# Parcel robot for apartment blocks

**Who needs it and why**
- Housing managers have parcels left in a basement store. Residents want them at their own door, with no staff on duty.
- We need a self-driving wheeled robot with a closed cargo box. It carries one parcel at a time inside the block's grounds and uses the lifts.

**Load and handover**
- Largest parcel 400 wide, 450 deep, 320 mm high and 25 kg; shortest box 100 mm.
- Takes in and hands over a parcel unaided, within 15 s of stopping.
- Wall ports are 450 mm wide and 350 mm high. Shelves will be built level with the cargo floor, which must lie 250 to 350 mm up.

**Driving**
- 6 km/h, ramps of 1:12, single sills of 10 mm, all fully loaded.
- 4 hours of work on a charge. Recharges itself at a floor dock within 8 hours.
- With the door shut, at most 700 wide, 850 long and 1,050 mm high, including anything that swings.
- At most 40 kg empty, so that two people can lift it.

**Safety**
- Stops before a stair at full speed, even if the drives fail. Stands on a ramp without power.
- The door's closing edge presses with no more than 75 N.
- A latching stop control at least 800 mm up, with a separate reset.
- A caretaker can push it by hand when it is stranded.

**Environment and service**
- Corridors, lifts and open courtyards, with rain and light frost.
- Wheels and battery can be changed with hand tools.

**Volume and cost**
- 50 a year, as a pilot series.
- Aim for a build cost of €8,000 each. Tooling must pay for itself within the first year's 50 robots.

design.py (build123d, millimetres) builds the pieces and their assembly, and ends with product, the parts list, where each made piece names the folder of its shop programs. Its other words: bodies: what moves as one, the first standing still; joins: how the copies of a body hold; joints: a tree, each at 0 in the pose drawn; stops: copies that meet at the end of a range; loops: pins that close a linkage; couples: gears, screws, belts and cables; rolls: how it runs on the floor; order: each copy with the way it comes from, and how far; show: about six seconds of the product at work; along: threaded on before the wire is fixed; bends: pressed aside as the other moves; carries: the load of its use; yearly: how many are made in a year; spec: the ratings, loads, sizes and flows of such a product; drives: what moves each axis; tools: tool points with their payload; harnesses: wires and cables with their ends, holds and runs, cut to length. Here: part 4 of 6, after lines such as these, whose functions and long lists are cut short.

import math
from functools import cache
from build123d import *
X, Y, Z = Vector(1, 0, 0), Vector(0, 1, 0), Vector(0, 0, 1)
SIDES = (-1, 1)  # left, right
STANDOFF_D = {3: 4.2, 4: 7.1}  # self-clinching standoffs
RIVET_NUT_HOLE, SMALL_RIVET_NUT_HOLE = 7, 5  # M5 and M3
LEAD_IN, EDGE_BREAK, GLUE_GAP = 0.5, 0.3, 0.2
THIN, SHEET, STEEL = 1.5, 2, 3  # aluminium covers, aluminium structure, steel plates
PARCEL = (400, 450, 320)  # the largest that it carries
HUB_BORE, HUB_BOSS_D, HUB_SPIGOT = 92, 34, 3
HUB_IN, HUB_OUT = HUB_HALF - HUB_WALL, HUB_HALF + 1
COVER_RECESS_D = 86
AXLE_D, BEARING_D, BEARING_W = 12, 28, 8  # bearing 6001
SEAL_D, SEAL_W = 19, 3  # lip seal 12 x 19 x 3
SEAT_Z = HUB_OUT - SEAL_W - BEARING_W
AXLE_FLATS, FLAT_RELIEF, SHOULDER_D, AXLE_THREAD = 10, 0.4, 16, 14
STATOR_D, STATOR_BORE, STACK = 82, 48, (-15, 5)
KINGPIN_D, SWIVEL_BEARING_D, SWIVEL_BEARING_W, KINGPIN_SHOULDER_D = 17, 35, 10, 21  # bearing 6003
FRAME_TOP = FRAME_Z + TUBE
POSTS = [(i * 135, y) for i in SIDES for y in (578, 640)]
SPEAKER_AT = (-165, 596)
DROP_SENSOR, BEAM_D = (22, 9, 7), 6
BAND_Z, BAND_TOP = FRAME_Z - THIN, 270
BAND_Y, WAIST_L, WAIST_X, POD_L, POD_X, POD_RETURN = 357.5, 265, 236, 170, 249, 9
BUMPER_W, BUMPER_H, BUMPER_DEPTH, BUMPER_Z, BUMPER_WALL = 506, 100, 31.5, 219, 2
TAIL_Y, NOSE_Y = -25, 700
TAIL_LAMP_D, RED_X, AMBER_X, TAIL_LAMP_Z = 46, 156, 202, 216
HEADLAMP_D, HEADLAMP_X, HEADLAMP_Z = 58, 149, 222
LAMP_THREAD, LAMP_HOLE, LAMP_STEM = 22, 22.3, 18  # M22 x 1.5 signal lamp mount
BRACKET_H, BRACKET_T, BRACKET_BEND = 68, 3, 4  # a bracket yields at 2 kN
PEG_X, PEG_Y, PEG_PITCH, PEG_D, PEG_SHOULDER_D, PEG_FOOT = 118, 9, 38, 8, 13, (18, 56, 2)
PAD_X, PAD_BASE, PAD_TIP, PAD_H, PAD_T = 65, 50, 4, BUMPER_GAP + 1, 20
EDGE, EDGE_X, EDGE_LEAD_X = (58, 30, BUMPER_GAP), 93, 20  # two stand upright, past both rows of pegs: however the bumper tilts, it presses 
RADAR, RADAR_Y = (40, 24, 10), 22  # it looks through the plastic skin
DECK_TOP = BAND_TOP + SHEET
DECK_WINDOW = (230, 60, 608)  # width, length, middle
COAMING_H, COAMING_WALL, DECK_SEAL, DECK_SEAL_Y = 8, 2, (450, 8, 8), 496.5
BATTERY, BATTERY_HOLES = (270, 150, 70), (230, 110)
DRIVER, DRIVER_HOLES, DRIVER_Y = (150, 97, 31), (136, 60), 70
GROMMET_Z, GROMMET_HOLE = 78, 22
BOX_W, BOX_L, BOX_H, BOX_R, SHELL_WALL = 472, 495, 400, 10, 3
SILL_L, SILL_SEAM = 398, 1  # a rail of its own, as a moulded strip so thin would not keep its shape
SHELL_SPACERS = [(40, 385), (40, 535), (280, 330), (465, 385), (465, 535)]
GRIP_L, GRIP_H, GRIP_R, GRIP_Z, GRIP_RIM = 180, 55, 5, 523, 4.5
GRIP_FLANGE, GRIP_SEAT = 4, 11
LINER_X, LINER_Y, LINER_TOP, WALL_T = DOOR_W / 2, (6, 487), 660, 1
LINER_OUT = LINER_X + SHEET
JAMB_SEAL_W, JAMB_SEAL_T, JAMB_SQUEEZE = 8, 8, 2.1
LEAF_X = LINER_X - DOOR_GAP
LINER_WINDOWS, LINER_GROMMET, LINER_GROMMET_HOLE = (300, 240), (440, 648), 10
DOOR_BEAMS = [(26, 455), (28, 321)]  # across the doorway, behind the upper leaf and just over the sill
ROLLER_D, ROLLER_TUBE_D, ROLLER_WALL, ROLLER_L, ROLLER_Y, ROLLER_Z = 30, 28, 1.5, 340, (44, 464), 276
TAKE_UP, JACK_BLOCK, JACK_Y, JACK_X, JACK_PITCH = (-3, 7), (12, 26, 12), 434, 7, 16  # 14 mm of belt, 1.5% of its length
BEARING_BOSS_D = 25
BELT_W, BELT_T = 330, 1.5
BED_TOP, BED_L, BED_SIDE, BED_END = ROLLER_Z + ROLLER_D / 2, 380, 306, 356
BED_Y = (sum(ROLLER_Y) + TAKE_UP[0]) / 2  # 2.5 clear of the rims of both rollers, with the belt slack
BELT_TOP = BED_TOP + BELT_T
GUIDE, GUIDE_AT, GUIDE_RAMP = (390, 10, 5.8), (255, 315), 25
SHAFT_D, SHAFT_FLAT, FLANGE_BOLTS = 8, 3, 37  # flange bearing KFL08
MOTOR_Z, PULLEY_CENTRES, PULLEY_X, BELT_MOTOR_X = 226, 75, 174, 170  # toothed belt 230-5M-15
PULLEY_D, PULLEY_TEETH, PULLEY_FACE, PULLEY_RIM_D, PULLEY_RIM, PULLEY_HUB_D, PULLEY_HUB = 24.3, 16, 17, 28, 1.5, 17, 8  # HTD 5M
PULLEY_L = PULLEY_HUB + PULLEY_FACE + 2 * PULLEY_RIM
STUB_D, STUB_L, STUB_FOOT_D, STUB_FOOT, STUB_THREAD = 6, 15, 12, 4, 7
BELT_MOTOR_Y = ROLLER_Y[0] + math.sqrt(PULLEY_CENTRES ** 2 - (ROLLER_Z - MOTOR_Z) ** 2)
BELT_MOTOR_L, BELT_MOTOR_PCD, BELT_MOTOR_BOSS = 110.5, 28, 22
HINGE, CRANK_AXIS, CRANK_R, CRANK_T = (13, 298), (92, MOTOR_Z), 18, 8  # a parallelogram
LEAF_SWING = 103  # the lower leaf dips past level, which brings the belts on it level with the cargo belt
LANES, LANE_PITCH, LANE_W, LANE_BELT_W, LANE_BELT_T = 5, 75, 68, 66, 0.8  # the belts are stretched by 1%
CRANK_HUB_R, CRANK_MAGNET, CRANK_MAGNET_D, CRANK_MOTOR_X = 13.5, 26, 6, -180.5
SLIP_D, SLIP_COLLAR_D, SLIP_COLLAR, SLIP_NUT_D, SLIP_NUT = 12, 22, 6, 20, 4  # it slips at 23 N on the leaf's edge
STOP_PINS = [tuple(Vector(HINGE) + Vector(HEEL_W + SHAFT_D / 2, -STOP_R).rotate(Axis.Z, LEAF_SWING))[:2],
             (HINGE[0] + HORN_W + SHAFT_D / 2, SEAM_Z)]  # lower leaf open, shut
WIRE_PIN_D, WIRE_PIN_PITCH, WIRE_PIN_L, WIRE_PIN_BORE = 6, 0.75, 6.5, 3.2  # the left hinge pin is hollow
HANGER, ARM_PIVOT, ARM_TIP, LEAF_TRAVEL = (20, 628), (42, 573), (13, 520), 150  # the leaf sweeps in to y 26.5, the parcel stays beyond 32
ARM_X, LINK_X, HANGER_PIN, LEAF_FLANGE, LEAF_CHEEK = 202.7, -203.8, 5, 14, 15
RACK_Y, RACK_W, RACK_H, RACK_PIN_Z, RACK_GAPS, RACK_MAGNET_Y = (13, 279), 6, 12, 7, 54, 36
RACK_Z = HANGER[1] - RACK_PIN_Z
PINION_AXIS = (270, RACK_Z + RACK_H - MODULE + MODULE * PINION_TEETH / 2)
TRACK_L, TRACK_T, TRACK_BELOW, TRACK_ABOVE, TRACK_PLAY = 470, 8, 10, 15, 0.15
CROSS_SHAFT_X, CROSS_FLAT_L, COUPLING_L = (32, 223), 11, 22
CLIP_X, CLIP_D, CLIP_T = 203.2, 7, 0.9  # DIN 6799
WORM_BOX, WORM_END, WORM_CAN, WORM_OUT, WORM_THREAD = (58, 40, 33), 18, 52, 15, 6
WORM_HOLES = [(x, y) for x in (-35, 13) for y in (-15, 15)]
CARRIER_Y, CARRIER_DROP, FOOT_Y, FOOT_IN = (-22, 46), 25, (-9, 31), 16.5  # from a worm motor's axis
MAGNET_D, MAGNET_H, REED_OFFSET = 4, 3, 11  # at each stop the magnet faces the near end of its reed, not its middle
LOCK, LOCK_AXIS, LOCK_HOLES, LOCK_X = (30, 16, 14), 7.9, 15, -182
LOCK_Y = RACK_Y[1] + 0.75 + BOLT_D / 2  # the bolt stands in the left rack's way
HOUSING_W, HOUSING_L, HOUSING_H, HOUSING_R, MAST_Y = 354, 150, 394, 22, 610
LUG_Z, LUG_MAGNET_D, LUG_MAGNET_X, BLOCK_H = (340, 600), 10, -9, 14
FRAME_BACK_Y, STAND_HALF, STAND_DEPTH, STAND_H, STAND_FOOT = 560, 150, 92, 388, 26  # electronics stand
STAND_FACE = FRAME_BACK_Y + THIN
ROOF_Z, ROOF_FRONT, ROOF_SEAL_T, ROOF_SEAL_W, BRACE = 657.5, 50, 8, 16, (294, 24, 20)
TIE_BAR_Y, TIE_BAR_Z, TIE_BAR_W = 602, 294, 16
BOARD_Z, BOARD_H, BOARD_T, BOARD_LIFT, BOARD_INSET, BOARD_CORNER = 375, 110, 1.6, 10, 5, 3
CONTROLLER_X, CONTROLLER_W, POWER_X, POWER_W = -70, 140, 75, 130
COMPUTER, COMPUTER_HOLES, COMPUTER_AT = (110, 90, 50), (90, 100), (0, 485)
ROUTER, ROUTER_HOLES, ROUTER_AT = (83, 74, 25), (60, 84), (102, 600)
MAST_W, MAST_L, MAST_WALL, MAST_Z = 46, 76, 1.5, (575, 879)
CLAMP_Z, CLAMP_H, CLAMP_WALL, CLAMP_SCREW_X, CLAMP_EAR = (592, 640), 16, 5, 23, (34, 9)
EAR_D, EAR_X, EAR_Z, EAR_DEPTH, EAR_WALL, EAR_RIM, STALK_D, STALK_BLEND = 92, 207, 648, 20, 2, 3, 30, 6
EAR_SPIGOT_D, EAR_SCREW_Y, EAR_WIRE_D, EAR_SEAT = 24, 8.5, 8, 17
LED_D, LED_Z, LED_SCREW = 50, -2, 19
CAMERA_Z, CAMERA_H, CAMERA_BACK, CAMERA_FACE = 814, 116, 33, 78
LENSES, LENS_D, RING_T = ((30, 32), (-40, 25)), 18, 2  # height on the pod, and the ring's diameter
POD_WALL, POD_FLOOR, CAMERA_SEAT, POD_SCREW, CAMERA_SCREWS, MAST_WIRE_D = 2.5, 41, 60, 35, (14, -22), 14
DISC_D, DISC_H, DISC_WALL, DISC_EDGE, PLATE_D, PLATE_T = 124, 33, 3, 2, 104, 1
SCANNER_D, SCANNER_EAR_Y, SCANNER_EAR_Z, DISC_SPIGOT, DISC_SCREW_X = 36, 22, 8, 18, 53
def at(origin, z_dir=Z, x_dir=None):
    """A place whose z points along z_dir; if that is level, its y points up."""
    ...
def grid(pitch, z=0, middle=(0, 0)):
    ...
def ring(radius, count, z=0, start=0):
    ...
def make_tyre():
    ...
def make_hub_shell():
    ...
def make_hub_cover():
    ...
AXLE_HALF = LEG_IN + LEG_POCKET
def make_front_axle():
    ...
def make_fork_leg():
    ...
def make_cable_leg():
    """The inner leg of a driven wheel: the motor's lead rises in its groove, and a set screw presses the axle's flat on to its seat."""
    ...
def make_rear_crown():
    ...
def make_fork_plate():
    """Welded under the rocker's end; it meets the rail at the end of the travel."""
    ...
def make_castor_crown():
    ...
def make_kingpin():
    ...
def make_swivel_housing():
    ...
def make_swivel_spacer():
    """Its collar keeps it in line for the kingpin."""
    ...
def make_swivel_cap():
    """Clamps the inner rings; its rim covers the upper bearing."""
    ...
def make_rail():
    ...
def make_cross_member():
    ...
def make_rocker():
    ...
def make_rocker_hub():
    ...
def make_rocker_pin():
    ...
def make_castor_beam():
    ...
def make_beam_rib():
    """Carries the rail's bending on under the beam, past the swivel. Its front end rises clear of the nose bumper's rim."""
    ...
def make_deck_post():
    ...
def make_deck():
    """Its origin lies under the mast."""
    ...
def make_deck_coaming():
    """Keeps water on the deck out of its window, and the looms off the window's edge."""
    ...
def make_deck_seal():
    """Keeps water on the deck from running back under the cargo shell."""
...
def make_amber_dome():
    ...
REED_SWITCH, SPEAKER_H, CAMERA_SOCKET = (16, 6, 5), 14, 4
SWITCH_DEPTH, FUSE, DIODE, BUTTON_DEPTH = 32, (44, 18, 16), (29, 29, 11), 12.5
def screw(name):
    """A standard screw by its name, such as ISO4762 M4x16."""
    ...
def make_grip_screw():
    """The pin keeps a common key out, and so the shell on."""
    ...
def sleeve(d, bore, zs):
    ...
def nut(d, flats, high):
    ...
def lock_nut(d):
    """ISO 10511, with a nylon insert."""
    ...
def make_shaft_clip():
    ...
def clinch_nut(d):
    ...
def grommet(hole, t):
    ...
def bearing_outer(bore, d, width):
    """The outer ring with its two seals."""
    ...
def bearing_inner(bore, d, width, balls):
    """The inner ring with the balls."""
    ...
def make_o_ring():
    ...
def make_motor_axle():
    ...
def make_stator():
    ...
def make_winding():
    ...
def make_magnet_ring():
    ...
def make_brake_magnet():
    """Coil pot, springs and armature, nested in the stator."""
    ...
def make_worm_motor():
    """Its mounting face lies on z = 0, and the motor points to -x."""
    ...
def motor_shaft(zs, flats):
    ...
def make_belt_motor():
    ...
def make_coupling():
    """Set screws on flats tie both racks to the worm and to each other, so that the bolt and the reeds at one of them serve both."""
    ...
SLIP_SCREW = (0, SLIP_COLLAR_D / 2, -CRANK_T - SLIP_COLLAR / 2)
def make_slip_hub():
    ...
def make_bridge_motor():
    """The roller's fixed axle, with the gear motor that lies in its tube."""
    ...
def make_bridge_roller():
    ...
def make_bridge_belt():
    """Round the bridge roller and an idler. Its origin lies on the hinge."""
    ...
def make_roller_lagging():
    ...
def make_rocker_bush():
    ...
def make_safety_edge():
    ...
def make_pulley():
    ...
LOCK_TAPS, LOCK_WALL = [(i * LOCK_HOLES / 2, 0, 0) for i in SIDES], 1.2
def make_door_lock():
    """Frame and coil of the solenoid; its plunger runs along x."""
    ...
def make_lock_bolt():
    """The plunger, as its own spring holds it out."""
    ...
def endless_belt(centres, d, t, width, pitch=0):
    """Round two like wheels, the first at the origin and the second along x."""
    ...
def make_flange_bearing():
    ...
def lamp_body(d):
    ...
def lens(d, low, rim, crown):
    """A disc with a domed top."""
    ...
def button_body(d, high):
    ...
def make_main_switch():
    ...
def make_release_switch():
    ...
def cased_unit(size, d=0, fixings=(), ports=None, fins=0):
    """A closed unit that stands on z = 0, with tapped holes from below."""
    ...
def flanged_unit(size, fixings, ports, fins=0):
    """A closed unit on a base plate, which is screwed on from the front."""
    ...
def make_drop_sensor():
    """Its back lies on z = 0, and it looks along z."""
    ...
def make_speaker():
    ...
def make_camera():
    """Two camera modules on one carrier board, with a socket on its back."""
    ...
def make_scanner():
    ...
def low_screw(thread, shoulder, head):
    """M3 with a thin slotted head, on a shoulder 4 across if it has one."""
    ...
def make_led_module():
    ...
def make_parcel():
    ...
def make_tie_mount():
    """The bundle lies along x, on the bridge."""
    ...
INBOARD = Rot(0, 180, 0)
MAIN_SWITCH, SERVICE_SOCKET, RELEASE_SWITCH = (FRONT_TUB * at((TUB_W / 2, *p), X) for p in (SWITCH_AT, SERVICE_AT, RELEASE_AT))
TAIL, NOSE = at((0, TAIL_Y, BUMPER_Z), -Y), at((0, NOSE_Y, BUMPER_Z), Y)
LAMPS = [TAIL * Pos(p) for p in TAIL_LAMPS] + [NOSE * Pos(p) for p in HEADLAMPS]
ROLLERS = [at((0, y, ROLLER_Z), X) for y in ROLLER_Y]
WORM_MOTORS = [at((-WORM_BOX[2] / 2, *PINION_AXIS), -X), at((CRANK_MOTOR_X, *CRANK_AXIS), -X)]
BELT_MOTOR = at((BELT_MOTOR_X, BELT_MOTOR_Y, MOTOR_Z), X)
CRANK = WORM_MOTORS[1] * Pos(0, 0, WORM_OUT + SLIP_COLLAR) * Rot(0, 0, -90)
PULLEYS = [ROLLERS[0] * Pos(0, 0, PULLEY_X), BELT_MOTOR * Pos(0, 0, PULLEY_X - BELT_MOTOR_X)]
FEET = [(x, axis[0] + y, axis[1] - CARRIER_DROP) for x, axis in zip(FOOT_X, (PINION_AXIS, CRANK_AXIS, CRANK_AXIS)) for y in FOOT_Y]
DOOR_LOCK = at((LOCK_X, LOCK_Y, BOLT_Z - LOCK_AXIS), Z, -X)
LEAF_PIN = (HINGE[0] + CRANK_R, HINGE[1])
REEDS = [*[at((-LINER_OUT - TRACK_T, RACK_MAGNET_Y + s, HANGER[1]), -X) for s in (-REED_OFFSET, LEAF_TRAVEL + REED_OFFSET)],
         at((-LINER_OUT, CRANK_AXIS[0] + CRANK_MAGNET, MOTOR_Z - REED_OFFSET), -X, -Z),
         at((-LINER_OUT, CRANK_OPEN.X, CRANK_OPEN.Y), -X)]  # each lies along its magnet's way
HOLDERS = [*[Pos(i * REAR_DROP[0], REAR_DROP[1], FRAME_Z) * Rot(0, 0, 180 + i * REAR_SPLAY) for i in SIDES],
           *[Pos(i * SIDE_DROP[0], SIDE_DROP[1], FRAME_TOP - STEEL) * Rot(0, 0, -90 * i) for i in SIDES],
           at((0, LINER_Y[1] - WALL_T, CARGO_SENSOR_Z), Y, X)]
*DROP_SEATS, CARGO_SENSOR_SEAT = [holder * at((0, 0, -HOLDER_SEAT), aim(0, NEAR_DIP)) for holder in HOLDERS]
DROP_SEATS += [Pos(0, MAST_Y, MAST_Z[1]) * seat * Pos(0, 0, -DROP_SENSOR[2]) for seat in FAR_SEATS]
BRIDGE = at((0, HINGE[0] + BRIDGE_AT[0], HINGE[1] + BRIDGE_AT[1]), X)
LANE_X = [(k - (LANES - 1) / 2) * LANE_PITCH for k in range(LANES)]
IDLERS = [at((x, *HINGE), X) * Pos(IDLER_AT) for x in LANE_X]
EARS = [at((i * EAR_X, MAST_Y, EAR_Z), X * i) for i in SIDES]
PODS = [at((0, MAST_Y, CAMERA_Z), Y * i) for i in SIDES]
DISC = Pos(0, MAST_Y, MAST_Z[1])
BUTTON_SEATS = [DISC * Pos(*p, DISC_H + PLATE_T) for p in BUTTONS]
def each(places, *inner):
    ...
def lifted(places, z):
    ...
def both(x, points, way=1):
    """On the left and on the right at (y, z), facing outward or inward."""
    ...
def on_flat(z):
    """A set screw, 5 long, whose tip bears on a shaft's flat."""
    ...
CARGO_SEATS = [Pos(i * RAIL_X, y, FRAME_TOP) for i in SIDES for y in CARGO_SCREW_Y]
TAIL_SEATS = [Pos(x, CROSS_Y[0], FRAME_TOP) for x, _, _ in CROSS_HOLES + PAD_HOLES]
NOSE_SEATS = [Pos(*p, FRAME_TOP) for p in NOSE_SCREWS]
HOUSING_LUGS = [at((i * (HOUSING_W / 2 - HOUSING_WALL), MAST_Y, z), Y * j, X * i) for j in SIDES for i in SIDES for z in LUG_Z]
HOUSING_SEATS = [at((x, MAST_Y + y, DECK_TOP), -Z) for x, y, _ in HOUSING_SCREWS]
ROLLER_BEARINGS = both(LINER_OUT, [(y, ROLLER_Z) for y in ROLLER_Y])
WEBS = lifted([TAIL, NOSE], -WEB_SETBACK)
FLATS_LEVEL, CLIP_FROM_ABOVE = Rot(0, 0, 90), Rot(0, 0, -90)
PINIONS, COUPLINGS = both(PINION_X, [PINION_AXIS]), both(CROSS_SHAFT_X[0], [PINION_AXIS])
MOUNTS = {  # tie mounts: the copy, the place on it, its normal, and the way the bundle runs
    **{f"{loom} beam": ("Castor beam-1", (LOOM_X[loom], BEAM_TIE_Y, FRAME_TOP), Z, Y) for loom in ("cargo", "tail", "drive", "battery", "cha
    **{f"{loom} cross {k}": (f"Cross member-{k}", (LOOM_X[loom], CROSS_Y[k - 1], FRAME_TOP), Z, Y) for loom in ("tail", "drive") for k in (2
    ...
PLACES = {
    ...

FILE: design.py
    "Pod cap": [at((i * POD_X, BAND_Y - (WAIST_L + POD_L) / 2, BAND_TOP), Z, X * i) for i in SIDES],
    "Tail bumper": [TAIL],
    "Nose bumper": [NOSE],
    "Tail bracket": WEBS[:1],
    "Nose bracket": WEBS[1:],
    "Bumper screw": lifted(TAIL_SEATS + NOSE_SEATS, BRACKET_T),
    "Bumper carrier": each([TAIL, NOSE], *[Pos(i * PEG_X, PEG_Y, -BUMPER_WALL) for i in SIDES]),
    "Bumper pad": each(WEBS, *[at((i * PAD_X - PAD_T / 2, PEG_Y, 0), X) for i in SIDES]),
    "Peg washer": each(WEBS, *[at((x, y, -BRACKET_T), -Z) for x, y, _ in PEGS]),
    "Peg screw": each(WEBS, *[at((x, y, -BRACKET_T - 1), -Z) for x, y, _ in PEGS]),
    "Safety edge": each(WEBS, *[at((i * EDGE_X, PEG_Y, 0), Z, Y) for i in SIDES]),
    "Radar": each(WEBS, at((0, RADAR_Y, -BRACKET_T), -Z)),
    "Number panel": [at((0, TAIL_Y, TAIL_LAMP_Z), -Y)],
    "Tail lamp": LAMPS[:2],
    "Tail lamp lens": LAMPS[:2],
    "Indicator": LAMPS[2:4],
    "Indicator lens": LAMPS[2:4],
    "Headlamp": LAMPS[4:],
    "Headlamp lens": LAMPS[4:],
    "Lamp nut": each(LAMPS, at((0, 0, -BUMPER_WALL), -Z)) + [MAIN_SWITCH * at((0, 0, -THIN), -Z)],
    "Drop sensor": [seat * Rot(0, 0, turn) for seat, turn in zip(DROP_SEATS, (0, 180, 0, 180, 180, 0))],
    "Sensor holder": HOLDERS,
    "Speaker": [Pos(*SPEAKER_AT, FRAME_TOP)],
    # Cargo box
    "Liner left": [Pos(-LINER_X, 0, 0)],
    "Liner right": [Pos(LINER_X, 0, 0)],
    "Bed": [Pos(0, BED_Y, BED_TOP)],
    "Bed rib": [Pos(0, BED_Y, BED_TOP - THIN)],
    "Liner wall": [at((0, LINER_Y[1], WALL_Z), Y)],
    "Motor carrier": [Pos(0, CRANK_AXIS[0], MOTOR_Z - CARRIER_DROP)],
    "Roof beam": [Pos(0, PINION_AXIS[0], PINION_AXIS[1] - CARRIER_DROP)],
    "Side guide": both(LINER_X, [GUIDE_AT], -1),
    "Cargo screw": lifted(CARGO_SEATS, SHEET),
    "Liner grommet": [at((-LINER_OUT, *LINER_GROMMET), -X)],
    "Cargo shell": [Pos(0, 0, BAND_TOP)],
    "Sill": [Pos(0, 0, 0)],
    "Sill foot": [at((x, 0, 0), X) for x in (-SILL_L / 2 - SHEET, SILL_L / 2)],
    "Sill standoff": both(SILL_L / 2, SILL_SCREWS),
    "Sill screw": both(LINER_OUT, SILL_SCREWS),
    "Jamb seal": both(LINER_OUT, [(SHELL_WALL - JAMB_SQUEEZE + JAMB_SEAL_W / 2, JAMB_SEAL_Z)]),
    "Shell spacer": both(LINER_OUT, SHELL_SPACERS),
    "Grip": both(LINER_OUT, [(BOX_L / 2, GRIP_Z)]),
    "Grip nut": both(LINER_X, GRIP_NUTS, -1),
    "Grip screw": both(LINER_OUT + GRIP_FLANGE, GRIP_NUTS),
    # Cargo belt
    "Roller tube": ROLLERS,
    "Roller lagging": ROLLERS,
    "Roller hub": each(ROLLERS, INBOARD * Pos(0, 0, ROLLER_L / 2), Pos(0, 0, ROLLER_L / 2)),
    "Roller shaft": ROLLERS,
    "Flange bearing": ROLLER_BEARINGS,
    "Flange bearing ring": ROLLER_BEARINGS,
    "Bearing stud": both(LINER_X, flange_bolts(ROLLER_Y[0])),
    "Bearing screw": both(LINER_X, flange_bolts(ROLLER_Y[1]), -1),
    "Bearing nut": both(LINER_OUT + 4, flange_bolts(ROLLER_Y[0]) + flange_bolts(ROLLER_Y[1])),
    "Jack block": both(LINER_OUT, [(JACK_Y, ROLLER_Z)]),
    "Block screw": both(LINER_X, JACK_SEATS, -1),
    "Jack screw": [at((i * (LINER_OUT + JACK_X), ROLLER_Y[1] - BEARING_BOSS_D / 2 - 25, ROLLER_Z), -Y) for i in SIDES],
    "Jack nut": [at((i * (LINER_OUT + JACK_X), JACK_Y + JACK_BLOCK[0] / 2, ROLLER_Z), Y) for i in SIDES],
    "Cargo belt": ROLLERS[:1],
    "Belt motor": [BELT_MOTOR],
    "Belt motor shaft": [BELT_MOTOR],
    "Belt bracket": [BELT_MOTOR],
    "Belt motor screw": [BELT_MOTOR * Pos(p) for p in ring(BELT_MOTOR_PCD / 2, 4, SHEET, 45)],
    "Pulley": PULLEYS,
    "Pulley screw": each(PULLEYS, at((SHAFT_D, 0, PULLEY_HUB / 2), X)),
    "Pulley bush": lifted(PULLEYS[1:], PULLEY_L),
    "Pulley stub": [at((LINER_X, BELT_MOTOR_Y, MOTOR_Z), -X)],
    "Stub screw": [at((LINER_OUT, BELT_MOTOR_Y, MOTOR_Z), X)],
    "Toothed belt": [at((PULLEY_X + PULLEY_HUB + PULLEY_RIM + PULLEY_FACE / 2, ROLLER_Y[0], ROLLER_Z), X, PULLEYS[1].position - PULLEYS[0].position)],
    "Guard left": [Pos(-LINER_X, ROLLER_Y[0], ROLLER_Z)],
    "Guard right": [Pos(LINER_X, ROLLER_Y[0], ROLLER_Z)],
    "Guard screw": both(LINER_OUT, GUARD_SEATS),
    # Door
    "Lower leaf": [Pos(0, *HINGE)],
    "Bridge motor": [BRIDGE],
    "Bridge roller": [BRIDGE],
    "Bridge bed": [Pos(x, *HINGE) * Rot(-LEAF_SWING, 0, 0) for x in LANE_X],
    "Bridge idler": IDLERS,
    "Idler rod": [IDLERS[LANES // 2]],
    "Bridge belt": [at((x, *HINGE), X) for x in LANE_X],
    "Ramp left": [Pos(0, *HINGE)],
    "Ramp right": [Pos(0, *HINGE)],
    "Upper leaf": [Pos(0, *HANGER)],
    "Door arm": [at((x, *ARM_PIVOT), X) for x in (-ARM_X - THIN, ARM_X)],
    "Door link": [at((LINK_X, *LEAF_PIN), X)],
    "Pivot pin": both(LINER_X, [ARM_PIVOT]) + [at((LINER_X, *HINGE), X)],
    "Pivot screw": both(LINER_OUT, [ARM_PIVOT]) + [at((LINER_OUT, *HINGE), X)],
    "Wire pin": [at((-LINER_X, *HINGE), -X)],
    "Pin nut": [at((-LINER_OUT, *HINGE), -X, Z)],
    "Hinge bush": both(LEAF_X, [HINGE], -1),
    "Pivot bush": both(ARM_X + THIN, [ARM_PIVOT], -1) + both(LINER_X, [PINION_AXIS]),
    "Leaf pivot": both(LEAF_X, [ARM_TIP], -1),
    "Leaf washer": both(LEAF_X - 4, [ARM_TIP], -1),
    "Leaf screw": both(LEAF_X - 5, [ARM_TIP], -1),
    "Link pivot": [at((-LEAF_X, *LEAF_PIN), X)],
    "Link screw": [at((4 - LEAF_X, *LEAF_PIN), X)],
    "Crank screw": [CRANK * Pos(0, -CRANK_R)],
    "Stop pin": both(LINER_X, STOP_PINS, -1),
    "Stop screw": both(LINER_OUT, STOP_PINS),
    "Crank": [CRANK],
    "Slip hub": [CRANK],
    "Slip nut": [CRANK],
    "Upper motor": WORM_MOTORS[:1],
    "Upper motor shaft": WORM_MOTORS[:1],
    "Lower motor": WORM_MOTORS[1:],
    "Lower motor shaft": lifted([CRANK], -SLIP_COLLAR),
    "Worm bracket": WORM_MOTORS,
    "Worm washer": each(WORM_MOTORS, *[Pos(*p, SHEET) for p in WORM_HOLES]),
    "Worm screw": each(WORM_MOTORS, *[Pos(*p, SHEET + 0.8) for p in WORM_HOLES]),
    "Foot nut": [Pos(x, y, z + SHEET) for x, y, z in FEET],
    "Foot screw": [at((x, y, z - THIN), -Z) for x, y, z in FEET],
    "Coupling": COUPLINGS,
    "Cross shaft": both(sum(CROSS_SHAFT_X) / 2, [PINION_AXIS]),
    "Shaft clip": each(both(CLIP_X, [PINION_AXIS]), CLIP_FROM_ABOVE),
    "Pinion": PINIONS,
    "Set screw": each(COUPLINGS, *[on_flat(i * COUPLING_L / 4) for i in SIDES]) + each(PINIONS, on_flat(PINION_SCREW_Z))
    + each(PULLEYS, on_flat(PULLEY_HUB / 2)) + [CRANK * on_flat(SLIP_SCREW[2])],
    "Rack": [at((i * (LINER_OUT + TRACK_PLAY + RACK_W / 2), *HANGER), X) for i in SIDES],
    "Hanger pin": both(LINER_OUT + RACK_W, [HANGER], -1),
    "Track": both(LINER_OUT, [(BOX_L / 2, RACK_Z)]),
    "Track standoff": both(LINER_X, TRACK_STANDOFFS),
    "Track screw": both(LINER_OUT + TRACK_T, TRACK_STANDOFFS),
    "Door lock": [DOOR_LOCK],
    "Lock bolt": [at((LOCK_X, LOCK_Y, BOLT_Z), -X)],
    "Lock screw": [DOOR_LOCK * at((x, y, -THIN), -Z) for x, y, _ in LOCK_TAPS],
    "Magnet": [at((-LINER_OUT - RACK_W, RACK_MAGNET_Y, HANGER[1]), X)],
    "Crank magnet": [CRANK * Pos(0, -CRANK_MAGNET, -MAGNET_H)],
    "End switch": REEDS,
    "Door sensor": [at((-LINER_OUT - DROP_SENSOR[2], *p), X, Z * i) for p, i in zip(DOOR_BEAMS, SIDES)],
    "Cargo sensor": [CARGO_SENSOR_SEAT],
    "Parcel": [Pos(0, LINER_Y[1] - 1.5 * WALL_T - PARCEL[1] / 2, BELT_TOP)],
    # Front housing and electronics
    "Deck post": [Pos(*p, FRAME_TOP) for p in POSTS],
    "Deck": [Pos(0, MAST_Y, BAND_TOP)],
    "Deck coaming": [Pos(0, DECK_WINDOW[2], DECK_TOP)],
    "Deck seal": [Pos(0, DECK_SEAL_Y, DECK_TOP)],
    "Foot washer": [Pos(*p, DECK_TOP + THIN) for p in POSTS],
    "Post screw": [at((*p, FRAME_TOP - STEEL), -Z) for p in POSTS] + [Pos(*p, DECK_TOP + THIN + 2) for p in POSTS],
    "Stand": [Pos(0, FRAME_BACK_Y, DECK_TOP)],
    "Stand roof": [Pos(0, MAST_Y, ROOF_Z)],
    "Mast brace": [at((0, FRAME_BACK_Y, CLAMP_Z[0]), Y)],
    "Tie bar": [at((0, TIE_BAR_Y, TIE_BAR_Z), Y)],
    "Board standoff": [at((x, FRAME_BACK_Y, z), Y) for x, z in BOARD_SEATS],
    "Controller board": [at((CONTROLLER_X, FRAME_BACK_Y + BOARD_LIFT, BOARD_Z), Y)],
    "Power board": [at((POWER_X, FRAME_BACK_Y + BOARD_LIFT, BOARD_Z), Y)],
    "Board screw": [at((x, FRAME_BACK_Y + BOARD_LIFT + BOARD_T, z), Y) for x, z in BOARD_SEATS],
    "Computer": [at((COMPUTER_AT[0], STAND_FACE, COMPUTER_AT[1]), Y)],
    "Router": [at((ROUTER_AT[0], STAND_FACE, ROUTER_AT[1]), Y)],
    "Unit nut": [at((x, FRAME_BACK_Y, z), -Y) for x, z in UNIT_SCREWS],
    "Unit screw": [at((x, STAND_FACE + SHEET, z), Y) for x, z in UNIT_SCREWS],
    "Roof seal": [Pos(0, MAST_Y, ROOF_Z)],
    "Housing half": [at((0, MAST_Y, DECK_TOP), Y * i) for i in SIDES],
    "Housing lug": HOUSING_LUGS,
    "Lug magnet": each(HOUSING_LUGS, Pos(LUG_MAGNET_X, 0, GLUE_GAP)),
    "Housing block": [at(seat.position, Z, way) for seat, way in zip(HOUSING_SEATS, (-Y, Y, X, X))],
    "Block insert": HOUSING_SEATS,
    "Housing screw": lifted(HOUSING_SEATS, SHEET),
    "Lamp cup": EARS,
    "Cup nut": each(EARS, *[at((i * EAR_SCREW_Y, 0, STAND_HALF - THIN - EAR_X), -Z) for i in SIDES]),
    "Cup screw": each(EARS, *[Pos(i * EAR_SCREW_Y, 0, 2 - EAR_SEAT) for i in SIDES]),
    "LED module": lifted(EARS, LED_Z),
    "LED screw": each(EARS, *[Pos(0, i * LED_SCREW, LED_Z + BOARD_T) for i in SIDES]),
    "Amber dome": lifted(EARS, GLUE_GAP),
    # Mast
    "Mast": [Pos(0, MAST_Y, MAST_Z[0])],
    "Mast nut": each(PODS, *[Pos(0, i * POD_SCREW, MAST_L / 2 - 0.15) for i in SIDES]),
    "Mast clamp": [Pos(0, MAST_Y, z) for z in CLAMP_Z],
    "Clamp screw": [at((x, FRAME_BACK_Y - SHEET * (z == CLAMP_Z[0]), z), -Y) for x, z in CLAMP_SCREWS],
    "Pinch screw": [at((CLAMP_EAR[0], MAST_Y + CLAMP_EAR[1], z), Y) for z in CLAMP_Z],
    "Pinch nut": [at((CLAMP_EAR[0], MAST_Y - CLAMP_EAR[1], z), -Y) for z in CLAMP_Z],
    "Camera pod": PODS,
    "Pod screw": each(PODS, *[Pos(0, i * POD_SCREW, POD_FLOOR) for i in SIDES]),
    "Camera": lifted(PODS, CAMERA_SEAT),
    "Camera screw": each(PODS, *[Pos(0, y, CAMERA_SEAT + BOARD_T) for y in CAMERA_SCREWS]),
    "Lens panel": lifted(PODS, CAMERA_FACE - SHEET),
    "Upper ring": each(PODS, Pos(0, LENSES[0][0], CAMERA_FACE)),
    "Lower ring": each(PODS, Pos(0, LENSES[1][0], CAMERA_FACE)),
    "Disc base": [DISC],
    "Scanner": lifted([DISC], DISC_WALL - SCANNER_EAR_Z),

    "Scanner screw": [DISC * Pos(x, y, z + SHEET) for x, y, z in SCANNER_EARS],
    "Disc lug": [DISC * at((0, 0, DISC_WALL), Z, X * i) for i in SIDES],
    "Disc insert": [DISC * at((i * DISC_SCREW_X, 0, DISC_WALL), -Z) for i in SIDES],
    "Disc screw": [DISC * at((i * DISC_SCREW_X, 0, 0), -Z) for i in SIDES],
    "Sensor disc": [DISC],
    "Button plate": lifted([DISC], DISC_H),
    "Stop button": BUTTON_SEATS[:1],
    "Stop cap": BUTTON_SEATS[:1],
    "Reset button": BUTTON_SEATS[1:],
    "Reset cap": BUTTON_SEATS[1:],
    "Button nut": each(BUTTON_SEATS, at((0, 0, -PLATE_T - DISC_WALL), -Z)) + each([SERVICE_SOCKET, RELEASE_SWITCH], at((0, 0, -THIN), -Z)),
    "Tie mount": [at(point, normal, along) for _, point, normal, along in MOUNTS.values()],
}


def placed(name, piece):
    return [place * piece for place in PLACES[name]]


if __name__ == "__main__":
    assembly = Compound(children=[
        *placed("Rail", make_rail()),  # Rail
        *placed("Cross member", make_cross_member()),  # Cross member
        *placed("Castor beam", make_castor_beam()),  # Castor beam
        *placed("Beam rib", make_beam_rib()),  # Beam rib
        *placed("Fork plate", make_fork_plate()),  # Fork plate
        *placed("Fork nut", clinch_nut(5)),  # Fork nut
        *placed("Rocker", make_rocker()),  # Rocker
        *placed("Rocker hub", make_rocker_hub()),  # Rocker hub
        *placed("Rocker bush", make_rocker_bush()),  # Rocker bush
        *placed("Rocker pin", make_rocker_pin()),  # Rocker pin
        *placed("Rocker clip", make_shaft_clip()),  # Rocker clip
        *placed("Rivet nut", sleeve(RIVET_NUT_HOLE, 5, (-10, 0))),  # Rivet nut
        *placed("Tyre", make_tyre()),  # Tyre
        *placed("Hub shell", make_hub_shell()),  # Hub shell
        *placed("Hub cover", make_hub_cover()),  # Hub cover
        *placed("Hub screw", screw("ISO7380 M3x8")),  # Hub screw
        *placed("Hub seal", make_o_ring()),  # Hub seal
        *placed("Lip seal", sleeve(SEAL_D, AXLE_D, (BEARING_W + 0.2, BEARING_W + SEAL_W))),  # Lip seal
        *placed("Bearing outer", bearing_outer(AXLE_D, BEARING_D, BEARING_W)),  # Bearing outer
        *placed("Bearing inner", bearing_inner(AXLE_D, BEARING_D, BEARING_W, 8)),  # Bearing inner
        *placed("Motor axle", make_motor_axle()),  # Motor axle
        *placed("Stator", make_stator()),  # Stator
        *placed("Winding", make_winding()),  # Winding
        *placed("Magnet ring", make_magnet_ring()),  # Magnet ring
        *placed("Encoder board", sleeve(STATOR_BORE - 4, SHOULDER_D, (-10, -8))),  # Encoder board
        *placed("Encoder ring", sleeve(HUB_BOSS_D + 8, HUB_BOSS_D + 0.06, (-HUB_IN, -SEAT_Z))),  # Encoder ring
        *placed("Brake magnet", make_brake_magnet()),  # Brake magnet
        *placed("Brake disc", sleeve(COVER_RECESS_D - 0.1, 56, (HUB_IN - 3, HUB_IN))),  # Brake disc
        *placed("Front axle", make_front_axle()),  # Front axle
        *placed("Fork leg", make_fork_leg()),  # Fork leg
        *placed("Cable leg", make_cable_leg()),  # Cable leg
        *placed("Axle screw", screw("ISO10642 M5x12")),  # Axle screw
        *placed("Axle set screw", screw("ISO4026 M5x20")),  # Axle set screw
        *placed("Rear crown", make_rear_crown()),  # Rear crown
        *placed("Castor crown", make_castor_crown()),  # Castor crown
        *placed("Leg screw", screw("ISO4762 M4x16")),  # Leg screw
        *placed("Fork bolt", screw("ISO4762 M5x16")),  # Fork bolt
        *placed("Kingpin", make_kingpin()),  # Kingpin
        *placed("Kingpin screw", screw("ISO10642 M8x20")),  # Kingpin screw
        *placed("Swivel housing", make_swivel_housing()),  # Swivel housing
        *placed("Swivel bearing outer", bearing_outer(KINGPIN_D, SWIVEL_BEARING_D, SWIVEL_BEARING_W)),  # Swivel bearing outer
        *placed("Swivel bearing inner", bearing_inner(KINGPIN_D, SWIVEL_BEARING_D, SWIVEL_BEARING_W, 10)),  # Swivel bearing inner
        *placed("Swivel spacer", make_swivel_spacer()),  # Swivel spacer
        *placed("Swivel cap", make_swivel_cap()),  # Swivel cap
        *placed("Swivel screw", screw("ISO4762 M6x16")),  # Swivel screw
        *placed("Swivel bolt", screw("ISO4762 M5x16")),  # Swivel bolt
        *placed("Swivel nut", lock_nut(5)),  # Swivel nut
        *placed("Battery bay", make_battery_bay()),  # Battery bay
        *placed("Rear tub", make_rear_tub()),  # Rear tub
        *placed("Front tub", make_front_tub()),  # Front tub
        *placed("Bay screw", screw("ISO7380 M5x10")),  # Bay screw
        *placed("Side cover", make_side_cover()),  # Side cover
        *placed("End cover", make_end_cover()),  # End cover
        *placed("Cover nut", clinch_nut(4)),  # Cover nut
        *placed("Cover screw", screw("ISO7380 M4x8")),  # Cover screw
        *placed("Battery", cased_unit(BATTERY, 5, grid(BATTERY_HOLES), "Battery")),  # Battery
        *placed("Battery screw", screw("ISO7380 M5x10")),  # Battery screw
        *placed("Bay grommet", grommet(GROMMET_HOLE, THIN)),  # Bay grommet
        *placed("Wheel driver", cased_unit(DRIVER, 4, grid(DRIVER_HOLES), "Wheel driver")),  # Wheel driver
        *placed("Driver screw", screw("ISO7380 M4x8")),  # Driver screw
        *placed("Main switch", make_main_switch()),  # Main switch
        *placed("Service socket", button_body(19, 8)),  # Service socket
        *placed("Release switch", make_release_switch()),  # Release switch
        *placed("Fuse holder", cased_unit(FUSE, 4, [(0, 0, 0)])),  # Fuse holder
        *placed("Service fuse", cased_unit(FUSE, 4, [(0, 0, 0)])),  # Service fuse
        *placed("Charge diode", cased_unit(DIODE, 4, [(0, 0, 0)])),  # Charge diode
        *placed("Fuse screw", screw("ISO7380 M4x8")),  # Fuse screw
        *placed("Diode screw", screw("ISO7380 M4x8")),  # Diode screw
        *placed("Dock block", make_dock_block()),  # Dock block
        *placed("Dock screw", screw("TAPPING 2.2x6.5")),  # Dock screw
        *placed("Charge contact", make_charge_contact()),  # Charge contact
        *placed("Contact washer", sleeve(12, 4.3, (0, 1))),  # Contact washer
        *placed("Contact screw", screw("ISO7380 M4x8")),  # Contact screw
        *placed("Side band", make_side_band()),  # Side band
        *placed("Band screw", screw("ISO7380 M5x10")),  # Band screw
        *placed("Pod cap", make_pod_cap()),  # Pod cap
        *placed("Tail bumper", make_tail_bumper()),  # Tail bumper
        *placed("Nose bumper", make_nose_bumper()),  # Nose bumper
        *placed("Tail bracket", make_tail_bracket()),  # Tail bracket
        *placed("Nose bracket", make_nose_bracket()),  # Nose bracket
        *placed("Bumper screw", screw("ISO7380 M5x12")),  # Bumper screw
        *placed("Bumper carrier", make_bumper_carrier()),  # Bumper carrier
        *placed("Bumper pad", make_bumper_pad()),  # Bumper pad
        *placed("Peg washer", sleeve(12, 3.2, (0, 1))),  # Peg washer
        *placed("Peg screw", screw("TAPPING 2.9x9.5")),  # Peg screw
        *placed("Safety edge", make_safety_edge()),  # Safety edge
        *placed("Radar", cased_unit(RADAR, ports="Radar")),  # Radar
        *placed("Number panel", make_number_panel()),  # Number panel
        *placed("Tail lamp", lamp_body(TAIL_LAMP_D)),  # Tail lamp
        *placed("Tail lamp lens", lens(TAIL_LAMP_D - 7, 1, 3, 4.5)),  # Tail lamp lens
        *placed("Indicator", lamp_body(TAIL_LAMP_D)),  # Indicator
        *placed("Indicator lens", lens(TAIL_LAMP_D - 7, 1, 3, 4.5)),  # Indicator lens
        *placed("Headlamp", lamp_body(HEADLAMP_D)),  # Headlamp
        *placed("Headlamp lens", lens(HEADLAMP_D - 7, 1, 3, 4.5)),  # Headlamp lens
        *placed("Lamp nut", nut(LAMP_THREAD, 27, 5)),  # Lamp nut
        *placed("Drop sensor", make_drop_sensor()),  # Drop sensor
        *placed("Sensor holder", make_sensor_holder()),  # Sensor holder
        *placed("Speaker", make_speaker()),  # Speaker
        *placed("Liner left", make_liner_left()),  # Liner left
        *placed("Liner right", make_liner_right()),  # Liner right
        *placed("Bed", make_bed()),  # Bed
        *placed("Bed rib", make_bed_rib()),  # Bed rib
        *placed("Liner wall", make_liner_wall()),  # Liner wall
        *placed("Motor carrier", make_motor_carrier()),  # Motor carrier
        *placed("Roof beam", make_roof_beam()),  # Roof beam
        *placed("Side guide", make_side_guide()),  # Side guide
        *placed("Cargo screw", screw("ISO7380 M5x10")),  # Cargo screw
        *placed("Liner grommet", grommet(LINER_GROMMET_HOLE, SHEET)),  # Liner grommet
        *placed("Cargo shell", make_cargo_shell()),  # Cargo shell
        *placed("Sill", make_sill()),  # Sill
        *placed("Sill foot", make_sill_foot()),  # Sill foot
        *placed("Sill standoff", sleeve(STANDOFF_D[4], 4, (0, LINER_X - SILL_L / 2))),  # Sill standoff
        *placed("Sill screw", screw("ISO7380 M4x8")),  # Sill screw
        *placed("Jamb seal", make_jamb_seal()),  # Jamb seal
        *placed("Shell spacer", make_shell_spacer()),  # Shell spacer
        *placed("Grip", make_grip()),  # Grip
        *placed("Grip nut", clinch_nut(4)),  # Grip nut
        *placed("Grip screw", make_grip_screw()),  # Grip screw
        *placed("Roller tube", make_roller_tube()),  # Roller tube
        *placed("Roller lagging", make_roller_lagging()),  # Roller lagging
        *placed("Roller hub", make_roller_hub()),  # Roller hub
        *placed("Roller shaft", make_roller_shaft()),  # Roller shaft
        *placed("Flange bearing", make_flange_bearing()),  # Flange bearing
        *placed("Flange bearing ring", sleeve(12, SHAFT_D, (0.5, 12))),  # Flange bearing ring
        *placed("Bearing stud", screw("STUD M4x12")),  # Bearing stud
        *placed("Bearing screw", screw("ISO7380 M4x12")),  # Bearing screw
        *placed("Bearing nut", lock_nut(4)),  # Bearing nut
        *placed("Jack block", make_jack_block()),  # Jack block
        *placed("Block screw", screw("ISO7380 M4x12")),  # Block screw
        *placed("Jack screw", screw("ISO4026 M5x25")),  # Jack screw
        *placed("Jack nut", nut(5, 8, 2.5)),  # Jack nut
        *placed("Cargo belt", endless_belt(ROLLER_Y[1] - ROLLER_Y[0], ROLLER_D, BELT_T, BELT_W)),  # Cargo belt
        *placed("Belt motor", make_belt_motor()),  # Belt motor
        *placed("Belt motor shaft", motor_shaft((-15, 20), [(5, 20)])),  # Belt motor shaft
        *placed("Belt bracket", make_belt_bracket()),  # Belt bracket
        *placed("Belt motor screw", screw("ISO7380 M3x8")),  # Belt motor screw
        *placed("Pulley", make_pulley()),  # Pulley
        *placed("Pulley screw", screw("ISO4026 M4x4")),  # Pulley screw
        *placed("Pulley bush", sleeve(SHAFT_D + 0.04, STUB_D, (-10, 0))),  # Pulley bush
        *placed("Pulley stub", make_pulley_stub()),  # Pulley stub
        *placed("Stub screw", screw("ISO7380 M4x6")),  # Stub screw
        *placed("Toothed belt", endless_belt(PULLEY_CENTRES, PULLEY_D, 1.7, 15, 5)),  # Toothed belt
        *placed("Guard left", make_guard_left()),  # Guard left
        *placed("Guard right", make_guard_right()),  # Guard right
        *placed("Guard screw", screw("TAPPING 2.9x9.5")),  # Guard screw
        *placed("Lower leaf", make_lower_leaf()),  # Lower leaf
        *placed("Bridge motor", make_bridge_motor()),  # Bridge motor
        *placed("Bridge roller", make_bridge_roller()),  # Bridge roller
        *placed("Bridge bed", make_bridge_bed()),  # Bridge bed
        *placed("Bridge idler", make_bridge_idler()),  # Bridge idler
        *placed("Idler rod", make_idler_rod()),  # Idler rod
        *placed("Bridge belt", make_bridge_belt()),  # Bridge belt
        *placed("Ramp left", make_ramp_left()),  # Ramp left
        *placed("Ramp right", make_ramp_right()),  # Ramp right
        *placed("Upper leaf", make_upper_leaf()),  # Upper leaf
        *placed("Door arm", make_door_arm()),  # Door arm
        *placed("Door link", make_door_link()),  # Door link
        *placed("Pivot pin", make_pivot_pin()),  # Pivot pin
        *placed("Pivot screw", screw("ISO7380 M4x6")),  # Pivot screw
        *placed("Wire pin", make_wire_pin()),  # Wire pin
        *placed("Pin nut", nut(WIRE_PIN_D, 10, 3)),  # Pin nut
        *placed("Hinge bush", make_hinge_bush()),  # Hinge bush
        *placed("Pivot bush", make_pivot_bush()),  # Pivot bush
        *placed("Leaf pivot", sleeve(STANDOFF_D[4], 4, (0, 4))),  # Leaf pivot
        *placed("Leaf washer", sleeve(12, 4.3, (0, 1))),  # Leaf washer
        *placed("Leaf screw", screw("ISO7380 M4x5")),  # Leaf screw
        *placed("Link pivot", sleeve(STANDOFF_D[3], 3, (0, 4))),  # Link pivot
        *placed("Link screw", low_screw(4, 0, 0.8)),  # Link screw
        *placed("Crank screw", low_screw(6, 2.5, 1.5)),  # Crank screw
        *placed("Stop pin", make_stop_pin()),  # Stop pin
        *placed("Stop screw", screw("ISO7380 M4x6")),  # Stop screw
        *placed("Crank", make_crank()),  # Crank
        *placed("Slip hub", make_slip_hub()),  # Slip hub
        *placed("Slip nut", sleeve(SLIP_NUT_D, SLIP_D, (-SLIP_NUT, 0))),  # Slip nut
        *placed("Upper motor", make_worm_motor()),  # Upper motor
        *placed("Upper motor shaft", motor_shaft((-WORM_BOX[2] - WORM_OUT, WORM_OUT),
                                                 [(3, WORM_OUT), (-WORM_BOX[2] - WORM_OUT, -WORM_BOX[2] - 3)])),  # Upper motor shaft
        *placed("Lower motor", make_worm_motor()),  # Lower motor
        *placed("Lower motor shaft", motor_shaft((-WORM_BOX[2] - WORM_OUT, 0), [(3 - WORM_OUT, 0)])),  # Lower motor shaft
        *placed("Worm bracket", make_worm_bracket()),  # Worm bracket
        *placed("Worm washer", sleeve(9, 4.3, (0, 0.8))),  # Worm washer
        *placed("Worm screw", screw("ISO7380 M4x8")),  # Worm screw
        *placed("Foot nut", clinch_nut(4)),  # Foot nut
        *placed("Foot screw", screw("ISO7380 M4x6")),  # Foot screw
        *placed("Coupling", make_coupling()),  # Coupling
        *placed("Cross shaft", make_cross_shaft()),  # Cross shaft
        *placed("Shaft clip", make_shaft_clip()),  # Shaft clip
        *placed("Pinion", make_pinion()),  # Pinion
        *placed("Set screw", screw("ISO4026 M4x5")),  # Set screw
        *placed("Rack", make_rack()),  # Rack
        *placed("Hanger pin", sleeve(HANGER_PIN, 0, (0, 12))),  # Hanger pin
        *placed("Track", make_track()),  # Track
        *placed("Track standoff", sleeve(STANDOFF_D[3], 3, (0, 8))),  # Track standoff
        *placed("Track screw", screw("ISO7380 M3x8")),  # Track screw
        *placed("Door lock", make_door_lock()),  # Door lock
        *placed("Lock bolt", make_lock_bolt()),  # Lock bolt
        *placed("Lock screw", screw("ISO7045 M3x3")),  # Lock screw
        *placed("Magnet", sleeve(MAGNET_D, 0, (0, MAGNET_H))),  # Magnet
        *placed("Crank magnet", sleeve(CRANK_MAGNET_D, 0, (0, MAGNET_H))),  # Crank magnet
        *placed("End switch", cased_unit(REED_SWITCH)),  # End switch
        *placed("Door sensor", make_drop_sensor()),  # Door sensor
        *placed("Cargo sensor", make_drop_sensor()),  # Cargo sensor
        *placed("Parcel", make_parcel()),  # Parcel
        *placed("Deck post", make_deck_post()),  # Deck post
        *placed("Deck", make_deck()),  # Deck
        *placed("Deck coaming", make_deck_coaming()),  # Deck coaming
        *placed("Deck seal", make_deck_seal()),  # Deck seal
        *placed("Foot washer", sleeve(18, 5.5, (0, 2))),  # Foot washer
        *placed("Post screw", screw("ISO7380 M5x14")),  # Post screw
        *placed("Stand", make_stand()),  # Stand
        *placed("Stand roof", make_stand_roof()),  # Stand roof
        *placed("Mast brace", make_mast_brace()),  # Mast brace
        *placed("Tie bar", make_tie_bar()),  # Tie bar
        *placed("Board standoff", sleeve(STANDOFF_D[3], 3, (0, BOARD_LIFT))),  # Board standoff
        *placed("Controller board", make_controller_board()),  # Controller board
        *placed("Power board", make_power_board()),  # Power board
        *placed("Board screw", screw("ISO7380 M3x8")),  # Board screw
        *placed("Computer", flanged_unit(COMPUTER, COMPUTER_HOLES, "Computer", 12)),  # Computer
        *placed("Router", flanged_unit(ROUTER, ROUTER_HOLES, "Router")),  # Router
        *placed("Unit nut", clinch_nut(4)),  # Unit nut
        *placed("Unit screw", screw("ISO7380 M4x6")),  # Unit screw
        *placed("Roof seal", make_roof_seal()),  # Roof seal
        *placed("Housing half", make_housing_half()),  # Housing half
        *placed("Housing lug", make_housing_lug()),  # Housing lug
        *placed("Lug magnet", sleeve(LUG_MAGNET_D, 0, (0, MAGNET_H))),  # Lug magnet
        *placed("Housing block", make_housing_block()),  # Housing block
        *placed("Block insert", sleeve(5, 4, (-8, 0))),  # Block insert
        *placed("Housing screw", screw("ISO7380 M4x8")),  # Housing screw
        *placed("Lamp cup", make_lamp_cup()),  # Lamp cup
        *placed("Cup nut", clinch_nut(3)),  # Cup nut
        *placed("Cup screw", screw("ISO4762 M3x50")),  # Cup screw
        *placed("LED module", make_led_module()),  # LED module
        *placed("LED screw", screw("TAPPING 2.2x6.5")),  # LED screw
        *placed("Amber dome", make_amber_dome()),  # Amber dome
        *placed("Mast", make_mast()),  # Mast
        *placed("Mast nut", sleeve(SMALL_RIVET_NUT_HOLE, 3, (-7, 0))),  # Mast nut
        *placed("Mast clamp", make_mast_clamp()),  # Mast clamp
        *placed("Clamp screw", screw("TAPPING 4.2x13")),  # Clamp screw
        *placed("Pinch screw", screw("ISO4762 M4x25")),  # Pinch screw
        *placed("Pinch nut", lock_nut(4)),  # Pinch nut
        *placed("Camera pod", make_camera_pod()),  # Camera pod
        *placed("Pod screw", screw("ISO7380 M3x10")),  # Pod screw
        *placed("Camera", make_camera()),  # Camera
        *placed("Camera screw", screw("TAPPING 2.2x6.5")),  # Camera screw
        *placed("Lens panel", make_lens_panel()),  # Lens panel
        *placed("Upper ring", make_upper_ring()),  # Upper ring
        *placed("Lower ring", make_lower_ring()),  # Lower ring
        *placed("Disc base", make_disc_base()),  # Disc base
        *placed("Scanner", make_scanner()),  # Scanner
        *placed("Scanner screw", screw("TAPPING 2.2x6.5")),  # Scanner screw
        *placed("Disc lug", make_disc_lug()),  # Disc lug
        *placed("Disc insert", sleeve(4, 3, (-4, 0))),  # Disc insert
        *placed("Disc screw", screw("ISO7380 M3x8")),  # Disc screw
        *placed("Sensor disc", make_sensor_disc()),  # Sensor disc
        *placed("Button plate", make_button_plate()),  # Button plate
        *placed("Stop button", button_body(30, 4)),  # Stop button
        *placed("Stop cap", lens(19, 4, 6, 8)),  # Stop cap
        *placed("Reset button", button_body(25, 2.5)),  # Reset button
        *placed("Reset cap", lens(18, 2.5, 3, 3.5)),  # Reset cap
        *placed("Button nut", nut(16, 19, 3)),  # Button nut
        *placed("Tie mount", make_tie_mount()),  # Tie mount
    ])

# ---- Pieces

ALLOY, SHEET_ALLOY, MILD, TOUGH = "aluminium 6061-T6", "aluminium 5052-H32", "mild steel S235", "alloy steel 42CrMo4"
STRUCTURAL, EXTRUDED = "structural steel S355", "aluminium 6063-T6"
WHITE, LIGHT, PALE, GREY, DARK = "#ececec paint", "#c4c4c4 paint", "aluminium", "#9c9c9c paint", "#626262 paint"
WHITE_PLASTIC, RED, RED_PAINT = "#ececec plastic", "#dc5557 plastic", "#dc5557 paint"
HUB_MOTOR = "gearless hub motor core 24 V 100 W, 3.5 N m rated, 8 N m peak, with axle, encoder and 4 N m spring brake"
UPPER_DRIVE = "self-locking 5840 worm gear motor 24 V 15 W, 60 rpm, 1 N m, two shaft ends"
LOWER_DRIVE = "self-locking 5840 worm gear motor 24 V 15 W, 10 rpm, 3.5 N m"
BELT_DRIVE = "planetary gear motor 24 V 24 W, 60 rpm, 3 N m, with Hall encoder"
BRIDGE_DRIVE = "drum motor 25 mm with planetary gear and rubber sleeve, 24 V 12 W, 75 rpm, 1.2 N m"
SLIP_HUB = "friction slip hub, bore 8, with linings and sprung nut, set to 2.8 N m"
SWIVEL_BEARING = "sealed ball bearing 6003-2RS, 17 x 35 x 10"
SOLENOID = "pull solenoid 24 V, 5 W, frame 30 x 16 x 14, with return spring"
BALL_BEARING, FLANGE_BEARING = "sealed ball bearing 6001-2RS, 12 x 28 x 8", "flange ball bearing KFL08"
TAIL_LAMP, INDICATOR, HEADLAMP = "red LED marker lamp 24 V 0.7 W, M22", "amber LED marker lamp 24 V 0.7 W, M22", "white LED headlamp 24 V 2 W, M22"
STOP_BUTTON, RESET_BUTTON = "short latching stop button 16 mm, two NC contacts, 30 V 1 A", "short push button 16 mm, NO contact, 30 V 1 A"


def made(folder, material, finish):
    return {"folder": folder, "material": material, "finish": finish}


def unit(name, material, finish, grams, threads=(), **words):
    return {"bought": name, "material": material, "finish": finish, "grams": grams, **({"threads": threads} if threads else {}), **words}


def tapped(d, points, way):
    return [{"male": False, "d": d, "pitch": {3: 0.5, 4: 0.7, 5: 0.8}[d], "from": Vector(p), "to": Vector(p) + way} for p in points]


def fine(male, d, pitch, length):
    return [{"male": male, "d": d, "pitch": pitch, "from": [0, 0, 0], "to": [0, 0, length]}]


PIECES = {
    # Frame
    "Rail": made("rail", MILD, DARK),
    "Cross member": made("cross_member", MILD, DARK),
    "Castor beam": made("castor_beam", MILD, DARK),
    "Beam rib": made("beam_rib", MILD, DARK),
    "Fork plate": made("fork_plate", MILD, DARK),
    "Fork nut": {"bought": "CLINCH M5"},
    "Rocker": made("rocker", STRUCTURAL, DARK),
    "Rocker hub": made("rocker_hub", STRUCTURAL, DARK),
    "Rocker bush": unit("flanged plain bush 8 x 10 x 10, PTFE-lined", "bronze", "bronze", 3),
    "Rocker pin": made("rocker_pin", TOUGH, "zinc steel"),
    "Rocker clip": {"bought": "DIN6799 7"},
    "Rivet nut": unit("blind rivet nut M5, flush head", "steel", "zinc steel", 1.5, tapped(5, [(0, 0, 0)], -Z * 10)),
    # Wheels
    "Tyre": made("tyre", "rubber NR", "#6a6a6a rubber"),
    "Hub shell": made("hub_shell", ALLOY, PALE),
    "Hub cover": made("hub_cover", ALLOY, PALE),
    "Hub screw": {"bought": "ISO7380 M3x8"},
    "Hub seal": {"bought": "ORING 89.5x1.5"},
    "Lip seal": unit("lip seal G 12 x 19 x 3", "rubber NBR", "black rubber", 1),
    "Bearing outer": unit(BALL_BEARING, "steel", "steel", 12),
    "Bearing inner": unit(BALL_BEARING, "steel", "steel", 10),
    "Motor axle": unit(HUB_MOTOR, "steel", "steel", 100, tapped(5, [(0, 0, AXLE_HALF)], -Z * AXLE_THREAD)),
    "Stator": unit(HUB_MOTOR, "electrical steel", "steel", 285),
    "Winding": unit(HUB_MOTOR, "copper", "copper", 160),
    "Magnet ring": unit(HUB_MOTOR, "steel", "nickel", 180),
    "Encoder board": unit(HUB_MOTOR, "FR4", "green plastic", 8),
    "Encoder ring": unit(HUB_MOTOR, "ferrite", "black plastic", 12),
    "Brake magnet": unit(HUB_MOTOR, "steel", "zinc steel", 290),
    "Brake disc": unit(HUB_MOTOR, "phenolic laminate", "#4a3a2a plastic", 16),
    "Front axle": made("front_axle", "stainless steel 303", "stainless steel"),
    # Forks and swivels
    "Fork leg": made("fork_leg", ALLOY, PALE),
    "Cable leg": made("cable_leg", ALLOY, PALE),
    "Axle screw": {"bought": "ISO10642 M5x12"},
    "Axle set screw": {"bought": "ISO4026 M5x20"},
    "Rear crown": made("rear_crown", ALLOY, PALE),
    "Castor crown": made("castor_crown", ALLOY, PALE),
    "Leg screw": {"bought": "ISO4762 M4x16"},
    "Fork bolt": {"bought": "ISO4762 M5x16"},
    "Kingpin": made("kingpin", TOUGH, "zinc steel"),
    "Kingpin screw": {"bought": "ISO10642 M8x20"},
    "Swivel housing": made("swivel_housing", ALLOY, "aluminium"),
    "Swivel bearing outer": unit(SWIVEL_BEARING, "steel", "steel", 21),
    "Swivel bearing inner": unit(SWIVEL_BEARING, "steel", "steel", 18),
    "Swivel spacer": made("swivel_spacer", ALLOY, "aluminium"),
    "Swivel cap": made("swivel_cap", ALLOY, "aluminium"),
    "Swivel screw": {"bought": "ISO4762 M6x16"},
    "Swivel bolt": {"bought": "ISO4762 M5x16"},
    "Swivel nut": {"bought": "ISO7040 M5"},
    # Underbody
    "Battery bay": made("battery_bay", SHEET_ALLOY, GREY),
    "Rear tub": made("rear_tub", SHEET_ALLOY, GREY),
    "Front tub": made("front_tub", SHEET_ALLOY, GREY),
    "Bay screw": {"bought": "ISO7380 M5x10"},
    "Side cover": made("side_cover", SHEET_ALLOY, DARK),
    "End cover": made("end_cover", SHEET_ALLOY, DARK),
    "Cover nut": {"bought": "CLINCH M4"},
    "Cover screw": {"bought": "ISO7380 M4x8"},
    "Battery": unit("LiFePO4 battery pack 25.6 V 15 Ah 384 Wh, with protection board and thermistor", "ABS", "#24508c plastic", 3000,
                    tapped(5, grid(BATTERY_HOLES), Z * 11)),
    "Battery screw": {"bought": "ISO7380 M5x10"},
    "Bay grommet": unit("open grommet 18 for hole 22", "rubber EPDM", "black rubber", 2),
    "Wheel driver": unit("two-channel hub servo driver 24 V 15 A, CAN, with chopper and resistor, torque-off input and separately fed brake outputs",
                         "aluminium", "black paint", 400, tapped(4, grid(DRIVER_HOLES), Z * 8.8)),
    "Driver screw": {"bought": "ISO7380 M4x8"},
    "Main switch": unit("two-pole battery isolator switch 32 V 20 A, M22", "PA6", "black plastic", 35, fine(True, LAMP_THREAD, 1.5, -SWITCH_DEPTH)),
    "Service socket": unit("sealed two-pole panel socket M16 with cap, 60 V 7 A", "zinc", "nickel", 14, fine(True, 16, 1, -BUTTON_DEPTH)),
    "Release switch": unit("sealed key switch 16 mm, one changeover contact, 30 V 2 A", "zinc", "nickel", 16, fine(True, 16, 1, -BUTTON_DEPTH)),
    "Fuse holder": unit("blade fuse 15 A 32 V in a bolt-down holder", "PA6", "black plastic", 15, tapped(4, [(0, 0, 0)], Z * 8.8)),
    "Service fuse": unit("blade fuse 5 A 32 V in a bolt-down holder", "PA6", "black plastic", 15, tapped(4, [(0, 0, 0)], Z * 8.8)),
    "Charge diode": unit("dual Schottky diode module 60 V 20 A, common cathode, insulated base", "PA6", "black plastic", 20, tapped(4, [(0, 0, 0)], Z * 8.8)),
    "Fuse screw": {"bought": "ISO7380 M4x8"},
    "Diode screw": {"bought": "ISO7380 M4x8"},
    "Dock block": made("dock_block", "PA12", "black plastic"),
    "Dock screw": {"bought": "TAPPING 2.2x6.5"},
    "Charge contact": made("charge_contact", "brass C360", "nickel"),
    "Contact washer": unit("washer 4.3 x 12 x 1", "brass", "nickel", 0.8),
    "Contact screw": {"bought": "ISO7380 M4x8"},
    # Band and lamps
    "Side band": made("side_band", SHEET_ALLOY, WHITE),
    "Band screw": {"bought": "ISO7380 M5x10"},
    "Pod cap": made("pod_cap", "PA12", "black plastic"),
    "Tail bumper": made("tail_bumper", "ASA", WHITE_PLASTIC),
    "Nose bumper": made("nose_bumper", "ASA", WHITE_PLASTIC),
    "Tail bracket": made("tail_bracket", SHEET_ALLOY, WHITE),
    "Nose bracket": made("nose_bracket", SHEET_ALLOY, WHITE),
    "Bumper screw": {"bought": "ISO7380 M5x12"},
